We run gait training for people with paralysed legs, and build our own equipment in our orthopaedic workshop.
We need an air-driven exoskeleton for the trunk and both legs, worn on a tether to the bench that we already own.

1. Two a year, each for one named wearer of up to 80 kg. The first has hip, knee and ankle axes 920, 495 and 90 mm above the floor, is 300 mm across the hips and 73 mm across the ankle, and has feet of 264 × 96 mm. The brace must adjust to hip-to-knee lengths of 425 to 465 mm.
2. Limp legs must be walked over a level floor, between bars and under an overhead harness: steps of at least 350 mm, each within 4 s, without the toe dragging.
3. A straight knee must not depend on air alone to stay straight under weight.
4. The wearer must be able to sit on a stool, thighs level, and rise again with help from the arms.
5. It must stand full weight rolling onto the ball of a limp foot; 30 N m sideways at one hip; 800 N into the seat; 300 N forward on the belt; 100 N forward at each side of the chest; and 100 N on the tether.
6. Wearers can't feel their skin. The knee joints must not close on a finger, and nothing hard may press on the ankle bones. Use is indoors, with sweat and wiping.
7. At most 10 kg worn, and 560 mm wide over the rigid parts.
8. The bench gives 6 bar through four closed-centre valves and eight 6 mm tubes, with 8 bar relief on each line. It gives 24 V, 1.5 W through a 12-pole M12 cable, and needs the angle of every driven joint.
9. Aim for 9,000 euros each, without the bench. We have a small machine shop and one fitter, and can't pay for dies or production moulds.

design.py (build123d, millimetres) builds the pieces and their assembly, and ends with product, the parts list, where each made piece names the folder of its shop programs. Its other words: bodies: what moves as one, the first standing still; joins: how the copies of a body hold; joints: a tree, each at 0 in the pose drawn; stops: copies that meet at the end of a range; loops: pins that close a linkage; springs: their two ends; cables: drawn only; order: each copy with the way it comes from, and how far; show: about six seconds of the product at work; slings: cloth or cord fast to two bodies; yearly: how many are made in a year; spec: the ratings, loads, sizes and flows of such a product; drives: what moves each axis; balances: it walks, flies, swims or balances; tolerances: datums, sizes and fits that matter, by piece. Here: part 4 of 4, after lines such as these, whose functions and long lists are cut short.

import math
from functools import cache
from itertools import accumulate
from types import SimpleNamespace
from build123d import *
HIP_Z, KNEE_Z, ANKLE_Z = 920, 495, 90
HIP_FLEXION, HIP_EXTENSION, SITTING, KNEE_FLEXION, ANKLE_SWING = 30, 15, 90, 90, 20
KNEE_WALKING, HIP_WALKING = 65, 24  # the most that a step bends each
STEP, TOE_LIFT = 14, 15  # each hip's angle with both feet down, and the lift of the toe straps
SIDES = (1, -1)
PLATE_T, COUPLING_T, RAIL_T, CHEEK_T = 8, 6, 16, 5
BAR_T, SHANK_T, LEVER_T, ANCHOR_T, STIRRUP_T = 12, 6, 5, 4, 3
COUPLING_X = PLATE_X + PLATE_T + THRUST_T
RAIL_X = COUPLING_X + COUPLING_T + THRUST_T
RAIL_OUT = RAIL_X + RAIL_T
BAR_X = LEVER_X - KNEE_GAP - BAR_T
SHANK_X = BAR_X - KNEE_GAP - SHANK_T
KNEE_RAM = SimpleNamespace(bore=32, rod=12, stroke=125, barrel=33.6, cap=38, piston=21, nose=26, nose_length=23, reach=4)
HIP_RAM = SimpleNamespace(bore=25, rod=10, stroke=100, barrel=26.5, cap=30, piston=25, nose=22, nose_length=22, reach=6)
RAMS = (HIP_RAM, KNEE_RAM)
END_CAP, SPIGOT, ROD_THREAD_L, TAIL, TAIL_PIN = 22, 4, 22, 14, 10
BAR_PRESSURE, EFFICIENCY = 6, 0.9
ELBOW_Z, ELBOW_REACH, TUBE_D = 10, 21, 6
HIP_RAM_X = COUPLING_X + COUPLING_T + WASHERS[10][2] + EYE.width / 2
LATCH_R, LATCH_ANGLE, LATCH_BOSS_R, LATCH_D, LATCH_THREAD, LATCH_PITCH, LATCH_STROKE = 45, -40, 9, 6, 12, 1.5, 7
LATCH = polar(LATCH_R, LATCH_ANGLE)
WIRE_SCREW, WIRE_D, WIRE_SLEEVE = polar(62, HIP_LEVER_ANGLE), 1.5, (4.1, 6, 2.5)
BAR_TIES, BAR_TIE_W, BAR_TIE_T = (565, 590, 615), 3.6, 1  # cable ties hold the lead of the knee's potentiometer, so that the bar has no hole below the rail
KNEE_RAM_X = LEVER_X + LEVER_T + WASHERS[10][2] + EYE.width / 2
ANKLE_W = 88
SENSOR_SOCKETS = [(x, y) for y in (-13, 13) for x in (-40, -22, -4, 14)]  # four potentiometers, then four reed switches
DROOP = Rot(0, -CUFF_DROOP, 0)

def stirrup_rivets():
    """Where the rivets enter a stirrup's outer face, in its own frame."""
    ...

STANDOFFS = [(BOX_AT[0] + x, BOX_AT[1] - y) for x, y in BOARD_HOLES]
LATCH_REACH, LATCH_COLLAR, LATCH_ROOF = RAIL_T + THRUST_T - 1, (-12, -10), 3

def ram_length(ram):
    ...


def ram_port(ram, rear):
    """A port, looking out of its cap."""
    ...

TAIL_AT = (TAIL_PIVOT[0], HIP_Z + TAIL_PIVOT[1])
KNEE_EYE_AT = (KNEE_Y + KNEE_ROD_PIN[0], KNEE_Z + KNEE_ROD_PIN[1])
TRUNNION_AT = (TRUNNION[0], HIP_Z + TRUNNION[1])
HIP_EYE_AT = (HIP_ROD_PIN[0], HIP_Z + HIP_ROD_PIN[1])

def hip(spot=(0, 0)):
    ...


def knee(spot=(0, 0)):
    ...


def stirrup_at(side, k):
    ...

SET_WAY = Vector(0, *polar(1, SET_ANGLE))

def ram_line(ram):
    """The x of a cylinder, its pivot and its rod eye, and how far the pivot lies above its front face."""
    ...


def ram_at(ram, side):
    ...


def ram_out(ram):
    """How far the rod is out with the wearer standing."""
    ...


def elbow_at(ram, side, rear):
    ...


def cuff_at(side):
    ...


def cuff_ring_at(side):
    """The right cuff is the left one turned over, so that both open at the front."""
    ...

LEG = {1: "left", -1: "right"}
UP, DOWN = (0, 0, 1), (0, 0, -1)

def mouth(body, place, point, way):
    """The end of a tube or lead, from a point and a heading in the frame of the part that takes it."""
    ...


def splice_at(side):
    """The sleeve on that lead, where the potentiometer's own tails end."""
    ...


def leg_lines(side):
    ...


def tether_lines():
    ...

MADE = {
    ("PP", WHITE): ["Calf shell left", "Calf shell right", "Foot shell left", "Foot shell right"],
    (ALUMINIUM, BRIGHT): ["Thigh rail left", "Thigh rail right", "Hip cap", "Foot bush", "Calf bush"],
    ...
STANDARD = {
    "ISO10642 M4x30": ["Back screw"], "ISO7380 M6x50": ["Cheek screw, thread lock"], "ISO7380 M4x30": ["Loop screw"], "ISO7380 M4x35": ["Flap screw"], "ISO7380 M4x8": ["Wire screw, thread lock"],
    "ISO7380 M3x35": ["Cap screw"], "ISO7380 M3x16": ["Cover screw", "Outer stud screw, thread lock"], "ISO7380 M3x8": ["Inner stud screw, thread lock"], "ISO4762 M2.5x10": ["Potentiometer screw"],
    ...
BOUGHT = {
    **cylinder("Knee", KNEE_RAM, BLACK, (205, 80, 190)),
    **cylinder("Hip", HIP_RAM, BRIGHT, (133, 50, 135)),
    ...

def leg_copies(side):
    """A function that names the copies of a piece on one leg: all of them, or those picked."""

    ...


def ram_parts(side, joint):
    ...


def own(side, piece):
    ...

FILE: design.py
def leg_bodies(side):
    of, leg = leg_copies(side), LEG[side]
    each = lambda count, *pieces: [name for piece in pieces for name in of(piece, count)]
    bolted, screwed = [[[name for piece in pieces for name in of(piece, 2, k)] for k in (0, 1)] for pieces in (("Rod eye ball", "Eye washer", "Eye bolt", "Eye nut"), ("Jam nut", "Rod eye"))]
    return {
        f"{leg} coupling": each(1, "Coupling plate", "Coupling bush", "Latch bush", "Wire sleeve", "Wire screw, thread lock") + bolted[0] + of("Thrust race", 5, 1, 2) + of("Thrust needle cage", 3, 1),
        f"{leg} wire eye": of("Wire eye"),
        f"{leg} thigh": [own(side, "Thigh rail")] + each(1, "Rail bush", "Sitting stop pin", "Latch body", "Latch spring", "Hip cap", "Grommet", "Thigh bar", "Cylinder anchor", "Anchor screw, thread lock", "Cuff hanger", "Thigh cuff", "Tail bolt", "Tail washer", "Tail ball", "Tail nut", "Knee pin", "Knee set screw, thread lock", "Lead splice")
        + of("Bar tie", len(BAR_TIES)) + of("Cuff rivet", 4) + each(2, "Hanger washer", "Hanger screw, thread lock", "Anchor washer", "Anchor bolt, thread lock", "Hook tape", "Loop tape") + of("Cap screw", 3) + of("Thrust race", 5, 3, 4) + of("Thrust needle cage", 3, 2) + of("Potentiometer", 2, 0) + of("Potentiometer rotor", 2, 1) + of("Potentiometer screw", 4, 0, 1),
        f"{leg} latch": of("Latch pin"),
        f"{leg} shank": [own(side, piece) for piece in ("Calf shell", "Outer toe strap", "Inner toe strap")]
        + each(1, "Shank bar", "Knee block", "Knee lever", "Knee stop pin", "Ankle bar", "Tab spacer", "Outer stud screw, thread lock", "Inner stud screw, thread lock") + bolted[1]
        + each(2, "Knee bush", "Knee dowel", "Knee screw, thread lock", "Ankle bush", "Ankle stop pin", "Calf bush", "Ankle rivet", "Leather tab", "Tab stud") + of("Shell rivet", 3) + of("Potentiometer", 2, 1) + of("Potentiometer screw", 4, 2, 3) + ["Tether tie-1"] * (side > 0),
        f"{leg} foot": [own(side, "Foot shell")] + of("Insole") + each(2, "Stirrup", "Ankle pin", "Ankle washer", "Ankle screw, thread lock", "Toe washer", "Toe rivet") + each(4, "Foot bush", "Stirrup rivet"),
        f"{leg} hip cylinder": ram_parts(side, "Hip")[0] + each(1, "Trunnion", "Nose nut") + of("Throttle elbow", 4, 0, 1),
        f"{leg} hip rod": ram_parts(side, "Hip")[1] + screwed[0],
        f"{leg} knee cylinder": ram_parts(side, "Knee")[0] + each(2, "Reed switch", "Reed band") + of("Throttle elbow", 4, 2, 3) + of("Tube tie", 7, 0, 1, 2, 4, 5, 6),
        f"{leg} knee rod": ram_parts(side, "Knee")[1] + screwed[1],
    }


ACROSS = [1, 0, 0]


def leg_joints(side):
    of, leg = leg_copies(side), LEG[side]

    def hinge(name, on, moves, x, spot, **more):
        return {"name": f"{leg} {name}", "type": "hinge", "on": on if on == "trunk" else f"{leg} {on}", "moves": f"{leg} {moves}", "at": [side * x, *spot], "axis": ACROSS, **more}

    def stroke(joint, ram):
        _, at, way = mouth("", ram_at(ram, side), (0, 0, 0), DOWN)
        return {"name": f"{leg} {joint} stroke", "type": "slide", "on": f"{leg} {joint} cylinder", "moves": f"{leg} {joint} rod", "at": list(at), "axis": list(way), "range": [-ram_out(ram), ram.stroke - ram_out(ram)]}

    return [
        hinge("hip", "trunk", "coupling", COUPLING_X + COUPLING_T / 2, hip(), range=[-HIP_FLEXION, HIP_EXTENSION]),
        hinge("hip release", "coupling", "thigh", RAIL_X + RAIL_T / 2, hip(), range=[-SITTING, 0], after={f"{leg} latch": LATCH_STROKE}, holds_by=of("Latch pin") + of("Latch bush"), lifted=True),
        {"name": f"{leg} latch", "type": "slide", "on": f"{leg} thigh", "moves": f"{leg} latch", "at": [side * RAIL_OUT, *hip(LATCH)], "axis": [side, 0, 0], "range": [0, LATCH_STROKE]},
        # The knee is driven with the hip latched.
        hinge("knee", "thigh", "shank", BAR_X + BAR_T / 2, knee(), range=[0, KNEE_FLEXION], after={f"{leg} hip release": 0}),
        # The wearer's weight moves the ankle between its stops; the elastic toe straps lift the foot.
        hinge("ankle", "shank", "foot", SHANK_X - ANKLE_W / 2, (0, ANKLE_Z), range=[-ANKLE_SWING, ANKLE_SWING], holds_by="load", lifted=True),
        hinge("wire eye", "coupling", "wire eye", COUPLING_X + COUPLING_T + WIRE_SLEEVE[2] / 2, hip(WIRE_SCREW), slack=True),
        hinge("hip trunnion", "trunk", "hip cylinder", HIP_RAM_X, TRUNNION_AT),
        stroke("hip", HIP_RAM),
        hinge("knee tail", "thigh", "knee cylinder", KNEE_RAM_X, TAIL_AT),
        stroke("knee", KNEE_RAM),
    ]


def leg_stops(side):
    of, leg = leg_copies(side), LEG[side]
    stops = [("hip", -HIP_FLEXION, of("Coupling plate") + of("Hip buffer", 2, 0)), ("hip", HIP_EXTENSION, of("Coupling plate") + of("Hip buffer", 2, 1))]
    stops += [("knee", at, of("Thigh bar") + of("Knee stop pin")) for at in (0, KNEE_FLEXION)]
    stops += [("ankle", at, of("Ankle stop pin", 2, 0) + of("Stirrup", 2, 0)) for at in (-ANKLE_SWING, ANKLE_SWING)]
    stops += [("hip release", at, of("Sitting stop pin") + of("Coupling plate")) for at in (-SITTING, 0)]
    stops += [("latch", at, of("Latch pin") + of("Latch body")) for at in (0, LATCH_STROKE)]
    return [{"joint": f"{leg} {joint}", "at": at, "between": between} for joint, at, between in stops]


def leg_joins(side):
    of = leg_copies(side)
    pressed = [(of("Hip pin") + of("Hip key") + of("Hip stop pin", 2) + of("Buffer pin", 2) + of("Trunnion bush", 2, 0), of("Hip plate")), (of("Trunnion bush", 2, 1), of("Hip cheek")), (of("Coupling bush") + of("Latch bush"), of("Coupling plate")),
               (of("Rail bush") + of("Sitting stop pin"), [own(side, "Thigh rail")]), (of("Knee bush", 2, 0) + of("Knee dowel", 2) + of("Knee stop pin") + of("Ankle bush", 2, 0) + of("Ankle stop pin", 2, 0), of("Shank bar")),
               (of("Knee bush", 2, 1), of("Knee lever")), (of("Grommet"), of("Hip cap")), (of("Ankle bush", 2, 1) + of("Ankle stop pin", 2, 1), of("Ankle bar")), (of("Band plug"), ["Pelvic band-1"])]
    joins = [[part, holder, "press"] for parts, (holder,) in pressed for part in parts]
    joins += [[*pair, "press"] for pair in zip(of("Hip buffer", 2), of("Buffer pin", 2))]
    joins += [[reed, *of("Knee cylinder barrel"), "clamp"] for reed in of("Reed band", 2)]
    joins += [[tie, *of("Thigh bar"), "tie"] for tie in of("Bar tie", len(BAR_TIES))]
    joins += [[own(side, strap), tab, "sew"] for strap, tab in zip(("Outer toe strap", "Inner toe strap"), of("Leather tab", 2))]
    joins += [[tape, *of("Thigh cuff"), "sew"] for tape in of("Hook tape", 2) + of("Loop tape", 2)]
    return joins + [of("Thigh cuff") + of("Cuff hanger") + ["sew"], of("Insole") + [own(side, "Foot shell"), "rests"]]


SEAMS = [("Seat sling-1", "Back pad-1"), ("Seat webbing-1", "Seat sling-1"), ("Belt webbing-1", "Seat webbing-1"), ("Belt strap-1", "Seat webbing-1"), ("Belt pad-1", "Belt webbing-1"), ("Belt tab-1", "Belt strap-1"),
         ("Hook tape-5", "Belt strap-1"), ("Loop tape-5", "Belt webbing-1"), ("Hook tape-6", "Chest band-1"), ("Loop tape-6", "Chest band-1"),
         ("Shoulder strap-1", "Belt pad-1"), ("Back strap-1", "Dorsal pad-1"), *[(f"Down strap-{k}", pad) for k in (1, 2) for pad in ("Dorsal pad-1", "Back pad-1")]]
CLAMPED = [("Strap clip-1", "Chest band-1"), ("Cam buckle-1", "Shoulder strap-1"), ("Tether clip-1", "Tether insert-1")]
TRUNK_JOINS = [[*pair, "sew"] for pair in SEAMS] + [[*pair, "clamp"] for pair in CLAMPED] + [["Back pad-1", frame, "glue"] for frame in ("Pelvic band-1", "Hip plate-1", "Hip plate-2")]
TRUNK_JOINS += [["Back strap-1", f"Chest strut-{k}", "tie"] for k in (1, 2)] + [[f"Belt tab-{k}", "Belt ring-1", "linked"] for k in (1, 2)]
TRUNK_JOINS += [[f"Hip plate-{k}", "Pelvic band-1", "weld"] for k in (1, 2)] + [[f"Standoff-{k + 1}", "Back plate-1", "press"] for k in range(len(STANDOFFS))]
SOCKETS = [f"Sensor socket-{k + 1}" for k in range(len(SENSOR_SOCKETS))] + ["Tether socket-1"]
TRUNK_JOINS += [[socket, "Sensor board-1", "solder"] for socket in SOCKETS]


def put(copies, way=None, travel=0, **more):
    return {"put": [copies] if isinstance(copies, str) else copies, **({"from": [round(v, 4) for v in way], "travel": travel} if way else {}), **more}


def aside(name, steps, way, travel):
    """A group that is built aside, and the step that brings it in."""
    return [{"group": name, "steps": steps}, put(f"@{name}", way, travel)]


def numbered(piece, count):
    return [f"{piece}-{k + 1}" for k in range(count)]


FRONT, REAR = (0, -1, 0), (0, 1, 0)


def ram_steps(side, joint, ram, elbows):
    """Fits a cylinder with its rod eye and its two elbows."""
    of, k = leg_copies(side), RAMS.index(ram)
    below = mouth("", ram_at(ram, side), (0, 0, 0), DOWN)[2]
    mounting = [put(of("Trunnion"), below, 100), put(of("Nose nut"), below, 100)] if ram is HIP_RAM else []
    ports = [put(elbow, mouth("", ram_port_at, (0, 0, 0), UP)[2], 20) for elbow, ram_port_at in zip(elbows, [ram_at(ram, side) * ram_port(ram, rear) for rear in (False, True)])]
    return [put(sum(ram_parts(side, joint), []) + of("Tail ball") * (ram is KNEE_RAM)), *mounting, put(of("Jam nut", 2, k), below, 40), put(of("Rod eye", 2, k) + of("Rod eye ball", 2, k), below, 40), *ports]


def tape_step(k, way):
    return put([f"{half} tape-{k + 1}" for half in ("Hook", "Loop")], way, 60)


def leg_steps(side):
    """One leg from the thigh rail down, with its knee cylinder."""
    of, leg, out, inward = leg_copies(side), LEG[side], (side, 0, 0), (-side, 0, 0)
    ways = (out, inward)
    foot = [put(own(side, "Foot shell"))]
    for k, way in enumerate(ways):
        normal = mouth("", stirrup_at(side, k) * stirrup_rivets()[0], (0, 0, 0), UP)[2]
        foot += [put(of("Foot bush", 4, 2 * k, 2 * k + 1), -normal, 15), put(of("Stirrup", 2, k), way, 20), put(of("Stirrup rivet", 4, 2 * k, 2 * k + 1), normal, 25)]
    steps = [
        put(of("Shank bar")), put(of("Knee bush", 2, 0), out, 15), put(of("Ankle bush", 2, 0), out, 15), put(of("Knee dowel", 2), out, 25), put(of("Knee block"), out, 30),
        *aside(f"{leg} knee lever", [put(of("Knee lever")), put(of("Knee bush", 2, 1), inward, 15)], out, 30), put(of("Knee screw, thread lock", 2), inward, 35),
        put(of("Thigh bar"), UP, 70), put(of("Knee pin"), inward, 40), put(of("Knee set screw, thread lock"), SET_WAY, 60), put(of("Knee stop pin"), out, 35),
        put(of("Potentiometer", 2, 1) + of("Potentiometer rotor", 2, 1), out, 20), put(of("Potentiometer screw", 4, 2, 3), out, 20),
        put(own(side, "Calf shell"), inward, 20), put(of("Calf bush", 2), out, 15),
        *aside(f"{leg} ankle bar", [put(of("Ankle bar")), put(of("Ankle bush", 2, 1), inward, 15)], inward, 60),
        put(of("Shell rivet", 3), out, 30), put(of("Ankle rivet", 2), inward, 50),
        *aside(f"{leg} foot", foot + [put(of("Insole"), UP, 90)], DOWN, 60),
    ]
    for k, (way, strap) in enumerate(zip(ways, ("Outer toe strap", "Inner toe strap"))):
        back = ways[1 - k]
        steps += [put(of("Ankle pin", 2, k), path=[[16 * back[0], 0, 0], [0, 90, 0]]), put(of("Ankle washer", 2, k), way, 20), put(of("Ankle screw, thread lock", 2, k), way, 30), put(of("Ankle stop pin", 2, k), way, 30)]
        steps += [] if k else [put(of("Tab spacer"), way, 20)]
        steps += [put(of("Tab stud", 2, k), way, 20), put(of(("Outer stud screw, thread lock", "Inner stud screw, thread lock")[k]), back, 30)]
        steps += [put(own(side, strap), in_place="wound"), put(of("Leather tab", 2, k), in_place="opened")]
        steps += [put(of("Toe washer", 2, 1 - k), back, 50), put(of("Toe rivet", 2, 1 - k), back, 50)]
    rail = [put(own(side, "Thigh rail")), put(of("Rail bush"), out, 25), put(of("Sitting stop pin"), inward, 25), put(of("Latch body") + of("Latch pin") + of("Latch spring"), out, 35)]
    knee_ram = ram_steps(side, "Knee", KNEE_RAM, of("Throttle elbow", 4, 2, 3)) + [put(of("Reed switch", 2), (side, 0.5, 0), 30), put(of("Reed band", 2), in_place="opened")]
    return steps + [
        *aside(f"{leg} rail", rail, out, 40), put(of("Cylinder anchor"), out, 45), put(of("Anchor washer", 2), out, 20), put(of("Anchor bolt, thread lock", 2) + of("Anchor screw, thread lock"), out, 45),
        put(of("Eye washer", 2, 1), out, 30), *aside(f"{leg} knee drive", knee_ram, out, 70),
        put(of("Tail washer"), out, 20), put(of("Tail bolt"), out, 55), put(of("Tail nut"), inward, 40), put(of("Eye bolt", 2, 1), out, 50), put(of("Eye nut", 2, 1), inward, 30),
        put(of("Thigh cuff"), in_place="opened"), *[tape_step(k + 1 - side, mouth("", cuff_ring_at(side), (0, 0, 0), way)[2]) for k, way in enumerate((UP, DOWN))],
        put(of("Cuff hanger"), out, 30), put(of("Cuff rivet", 4), mouth("", cuff_at(side) * DROOP, (0, 0, 0), ACROSS)[2], 20),
        put(of("Hanger washer", 2), out, 40), put(of("Hanger screw, thread lock", 2), out, 45),
    ]


def side_steps(side):
    """One side, from the hip plate on."""
    of, leg, out, inward = leg_copies(side), LEG[side], (side, 0, 0), (-side, 0, 0)
    thrust = lambda k: put((of("Thrust race", 5) + of("End race"))[2 * k:2 * k + 2] + of("Thrust needle cage", 3, k), out, 60)
    cap = [put(of("Hip cap")), put(of("Potentiometer", 2, 0) + of("Potentiometer rotor", 2, 0), inward, 30), put(of("Potentiometer screw", 4, 0, 1), inward, 35), put(of("Grommet"), REAR, 15)]
    return [
        put(of("Band plug"), out, 20), put(of("Hip key"), inward, 20), put(of("Hip pin"), inward, 75), put(of("Trunnion bush", 2, 0), out, 15), put(of("Hip stop pin", 2) + of("Buffer pin", 2), out, 25), put(of("Hip buffer", 2), out, 20),
        thrust(0), *aside(f"{leg} coupling plate", [put(of("Coupling plate")), put(of("Coupling bush") + of("Latch bush"), out, 15), put(of("Wire sleeve"), out, 15), put(of("Wire eye"), out, 15), put(of("Wire screw, thread lock"), out, 15)], out, 60),
        put(of("Eye washer", 2, 0), out, 30), *aside(f"{leg} hip drive", ram_steps(side, "Hip", HIP_RAM, of("Throttle elbow", 4, 0, 1)), out, 60), put(of("Eye bolt", 2, 0), out, 55), put(of("Eye nut", 2, 0), inward, 30),
        thrust(1), *aside(f"{leg} leg", leg_steps(side), out, 120), thrust(2), put(of("Hip nut"), out, 30),
        *aside(f"{leg} hip cap", cap, out, 30), put(of("Cap screw", 3), out, 40),
        *aside(f"{leg} strut socket", [put(of("Strut socket")), put(of("Cable adjuster"), UP, 30)], out, 60),
        *aside(f"{leg} hip cheek", [put(of("Hip cheek")), put(of("Trunnion bush", 2, 1), inward, 15)], out, 30), put(of("Cheek screw, thread lock", 2), out, 65),
        put(of("Chest strut"), UP, 50), put(of("Strut knob"), out, 55), put(of("Strut head"), UP, 60),
    ]


def chest_steps(side, screws, nuts):
    of, out, inward = leg_copies(side), (side, 0, 0), (-side, 0, 0)
    return [put(of("Chest washer", 4, 0, 1), inward, 20), put(numbered(screws, 2), inward, 50), put(of("Chest washer", 4, 2, 3), out, 20), put(numbered(nuts, 2), out, 20)]


ORDER = [
    put("Pelvic band-1"), *[put(leg_copies(s)("Hip plate"), (s, 0, 0), 20) for s in SIDES],
    *aside("back plate", [put("Back plate-1"), put(numbered("Standoff", 4), FRONT, 15)], REAR, 20), put(numbered("Back screw", 3), FRONT, 40), put(numbered("Back nut", 3), REAR, 60),
    put(numbered("Bulkhead union", 8), UP, 70), put(numbered("Union nut", 8), DOWN, 30),
    *aside("sensor board", [put("Sensor board-1"), put(SOCKETS, REAR, 15)], REAR, 30), put("Sensor cover-1", REAR, 35), put(numbered("Cover screw", 4), REAR, 30),
    put(numbered("Sensor socket nut", 8) + ["Tether socket nut-1"], REAR, 20),
    *aside("tether clip", [put("Tether clip-1"), put("Tether insert-1", UP, 20)], REAR, 40), put("Cable clip-1", REAR, 30), put(numbered("Clip screw", 2), FRONT, 25), put(numbered("Clip nut", 2), REAR, 30),
    *side_steps(1), *side_steps(-1),
    put("Back pad-1", UP, 130), put("Seat sling-1", DOWN, 140), put("Seat webbing-1", FRONT, 120), put("Belt webbing-1", FRONT, 160), tape_step(4, FRONT), put("Belt strap-1", FRONT, 160),
    *[put(leg_copies(s)(piece, count), (-s, 0, 0), 30) for s in SIDES for piece, count in (("Sling clamp", 1), ("Sling washer", 2), ("Sling screw, thread lock", 2))], put("Belt pad-1", UP, 110),
    *aside("belt ring", [put("Belt ring-1"), put(numbered("Belt tab", 2), in_place="threaded")], FRONT, 20),
    *aside("chest ring", [put("Chest ring-1"), put("Ring loop-1", in_place="threaded")], FRONT, 60), put("Chest band-1", in_place="threaded"), tape_step(5, UP), put("Strap clip-1", DOWN, 20), put("Chest flap-1", (-1, 0, 0), 20),
    *chest_steps(1, "Loop screw", "Loop nut, thread lock"), *chest_steps(-1, "Flap screw", "Flap nut"),
    put("Dorsal pad-1", REAR, 150), put(numbered("Down strap", 2), UP, 180), put("Back strap-1", in_place="tied"),
    put("Cam buckle-1", REAR, 30), put(numbered("Buckle washer", 2), FRONT, 20), put(numbered("Buckle rivet", 2), REAR, 30), put("Shoulder strap-1", in_place="threaded"),
    put(numbered("Sensor plug", 8) + ["Tether plug-1"], REAR, 30),
    put(numbered("Tube tie", 14) + numbered("Tether tie", 2), in_place="wound"), put(numbered("Bar tie", 2 * len(BAR_TIES)), in_place="tied"), *[put(leg_copies(s)("Lead splice"), splice_at(s).z_dir, 20) for s in SIDES],
]


def torques(ram, pulling):
    """N m at the joint from the working pressure, at each degree of a step."""
    _, pivot, eye, _ = ram_line(ram)
    axis, angles = (knee(), range(KNEE_WALKING + 1)) if ram is KNEE_RAM else (hip(), range(-HIP_FLEXION, HIP_EXTENSION + 1))
    force, anchor = BAR_PRESSURE / 10 * math.pi / 4 * (ram.bore**2 - pulling * ram.rod**2), Vector(pivot) - Vector(axis)
    pins = [(Vector(eye) - Vector(axis)).rotate(Axis.Z, angle) for angle in angles]
    return [force * pin.cross((anchor - pin).normalized()).length / 1000 for pin in pins]


def air(ram, side, rear):
    """The way of the air from an elbow's mouth into its chamber of the cylinder."""
    chamber = (0, 0, ram_length(ram) - END_CAP - 1) if rear else (0, (ram.rod + ram.bore) / 4, END_CAP + 1)
    mouth_at, chamber_at = elbow_at(ram, side, rear) * Pos(ELBOW_REACH - 4, 0, ELBOW_Z), ram_at(ram, side) * Pos(chamber)
    return {"of": "air", "bar": BAR_PRESSURE, "in": list(mouth_at.position), "out": list(chamber_at.position)}


LATCHED = {f"{leg} hip release": 0 for leg in LEG.values()}


def pose(swinging, standing, swing, stance, seconds):
    """swing: hip, knee and ankle of the leg in the air. The other knee is straight, and its foot flat on the floor."""
    angles = {swinging: swing, standing: (stance, 0, -stance)}
    return {"move": {**{f"{leg} {joint}": angle for leg in angles for joint, angle in zip(("hip", "knee", "ankle"), angles[leg])}, **LATCHED}, "seconds": seconds}


def stride(swinging, standing):
    """The knee bends fully before the foot passes under the hip, and opens only ahead of it; with the toe lifted by anything from 10 to 20 degrees, the sole clears the floor by 13."""
    keys = [((STEP, 14, 3 - ANKLE_SWING), -10, 0.3), ((4, KNEE_WALKING, -TOE_LIFT), -6, 0.6), ((-HIP_WALKING, 62, -TOE_LIFT), 0, 0.8),
            ((-HIP_WALKING, 22, -TOE_LIFT), 2, 0.55), ((-20, 4, -TOE_LIFT), 5, 0.45), ((-STEP, 0, STEP), STEP, 0.7)]
    return [pose(swinging, standing, *key) for key in keys]


product = {
    "name": "Pneumatic lower-limb exoskeleton (active gait orthosis)",
    "yearly": 2,
    "pieces": {
        **{name: {"folder": name.lower().replace(" ", "_"), "material": material, "finish": finish} for (material, finish), names in MADE.items() for name in names},
        **{name: {"bought": size, "finish": "zinc steel"} for size, names in STANDARD.items() for name in names},
        **BOUGHT,
    },
    "bodies": {"trunk": ["Pelvic band-1"], **leg_bodies(1), **leg_bodies(-1)},
    "joins": TRUNK_JOINS + leg_joins(1) + leg_joins(-1),
    "joints": leg_joints(1) + leg_joints(-1),
    "stops": leg_stops(1) + leg_stops(-1),
    "loops": [{"between": [f"{LEG[s]} {rod} rod", f"{LEG[s]} {link}"], "type": "ball", "at": [s * x, *spot], "axis": ACROSS}
              for s in SIDES for rod, link, x, spot in (("hip", "coupling", HIP_RAM_X, HIP_EYE_AT), ("knee", "shank", KNEE_RAM_X, KNEE_EYE_AT))],
    "springs": [{"copy": leg_copies(s)("Latch spring")[0], "from": [f"{LEG[s]} latch", [s * (RAIL_OUT + LATCH_COLLAR[1]), *hip(LATCH)]], "to": [f"{LEG[s]} thigh", [s * (RAIL_OUT + LATCH_ROOF), *hip(LATCH)]]} for s in SIDES],
    # The toe straps are elastic webbing of 0.5 N/mm, here unstretched on the last holes of their tabs. Worn, each tab is buttoned six holes on, with a seventh in hand.
    # At 15 degrees of lift 44 of those 72 mm of stretch are left: 22 N in each strap and 5 N m together, against 0.8 for the foot's weight and 3 to 4.5 for a limp ankle's stiffness
    "slings": [[own(s, strap), f"{LEG[s]} shank", f"{LEG[s]} foot"] for s in SIDES for strap in ("Outer toe strap", "Inner toe strap")],
    # Rated is the least torque of a step, pulling, and peak the greatest, pushing. Toward sitting the knee's falls to 6 N m: the wearer rises on the arms.
    "drives": [{"joint": f"{LEG[s]} {joint.lower()}", "by": leg_copies(s)(f"{joint} cylinder barrel") + leg_copies(s)(f"{joint} piston rod"),
                "rated": round(EFFICIENCY * min(torques(ram, True)), 1), "peak": round(EFFICIENCY * max(torques(ram, False)), 1), "speed": speed, "brake": False}
               for s in SIDES for joint, ram, speed in (("Hip", HIP_RAM, 60), ("Knee", KNEE_RAM, 150))],
    # Air: 6 bar, 100 l/min, from four closed-centre 5/3 valves on the bench; eight tubes of the tether end at the bulkhead unions, and eight more lead on to the throttle elbows.
    # Each of the eight lines has an 8 bar relief valve on the bench, behind its 5/3 valve, so that weight on a shut cylinder never brings it to its 10 bar.
    # 24 V, 60 mA, from the bench controller through the black 12-core cable and the tether plug to the sensor board: it feeds the four reed switches, which return to four digital inputs.
    # 5 V, 10 mA, from the board's regulator: it feeds the four potentiometers, whose wipers return through buffers to four analogue inputs. Each sensor has its own lead and keyed plug.
    # The stop button is on the operator's pendant at the bench. It centres the valves, which then hold the air in the cylinders; a hand valve beside it vents them to free the wearer,
    # who walks between bars under an overhead harness, and sits on a stool.
    # The reciprocating cable joins the coupling plates. With 21.6 of slack it comes taut in each swing and draws the standing hip back, and both hips together fold only 12 degrees
    "cables": leg_lines(1) + leg_lines(-1) + tether_lines(),
    "order": ORDER,
    "show": [pose("left", "right", (STEP, 0, -STEP), -STEP, 0.6), *stride("left", "right"), *stride("right", "left"), pose("left", "right", (0, 0, 0), 0, 0.6)],
    "balances": True,  # it walks only on its wearer, who keeps the balance on bars or a frame
    # The holes for the dowels and the stop pin of each knee fork are reamed through its three pieces in one stack, and then eased in block and lever
    "tolerances": {"together": [["Shank bar", "Knee block"], ["Knee lever", "Knee block"], ["Knee lever", "Shank bar"]]},
    "spec": {
        "grams": 7600, "volts": 24, "watts": 1.5,
        "flows": [air(ram, s, rear) for s in SIDES for ram in RAMS for rear in (False, True)],
        "loads": [{"joint": f"{leg} {joint}", "newton_metres": round(max(torques(ram, False)), 1)} for leg in LEG.values() for joint, ram in zip(("hip", "knee"), RAMS)]
        + [{"joint": f"{leg} ankle", "newton_metres": 75} for leg in LEG.values()]  # an 80 kg wearer with a limp calf rolls onto the stop
        + [{"on": bar, "newtons": 36, "way": [side, 0, 0], "at": [side * (SHANK_X + SHANK_T / 2), 0, ANKLE_Z]} for side, bar in zip(SIDES, numbered("Shank bar", 2))]  # 30 N m sideways at the hip, on one leg
        + [{"on": "Seat webbing-1", "newtons": 800, "way": list(DOWN)}, {"on": "Belt strap-1", "newtons": 300, "way": list(FRONT)}]
        + [{"in": barrel, "bar": BAR_PRESSURE} for joint in ("Hip", "Knee") for barrel in numbered(f"{joint} cylinder barrel", 2)]
        + [{"on": head, "newtons": 100, "way": list(FRONT)} for head in numbered("Strut head", 2)] + [{"on": "Tether clip-1", "newtons": 100, "way": list(REAR)}],
    },
}
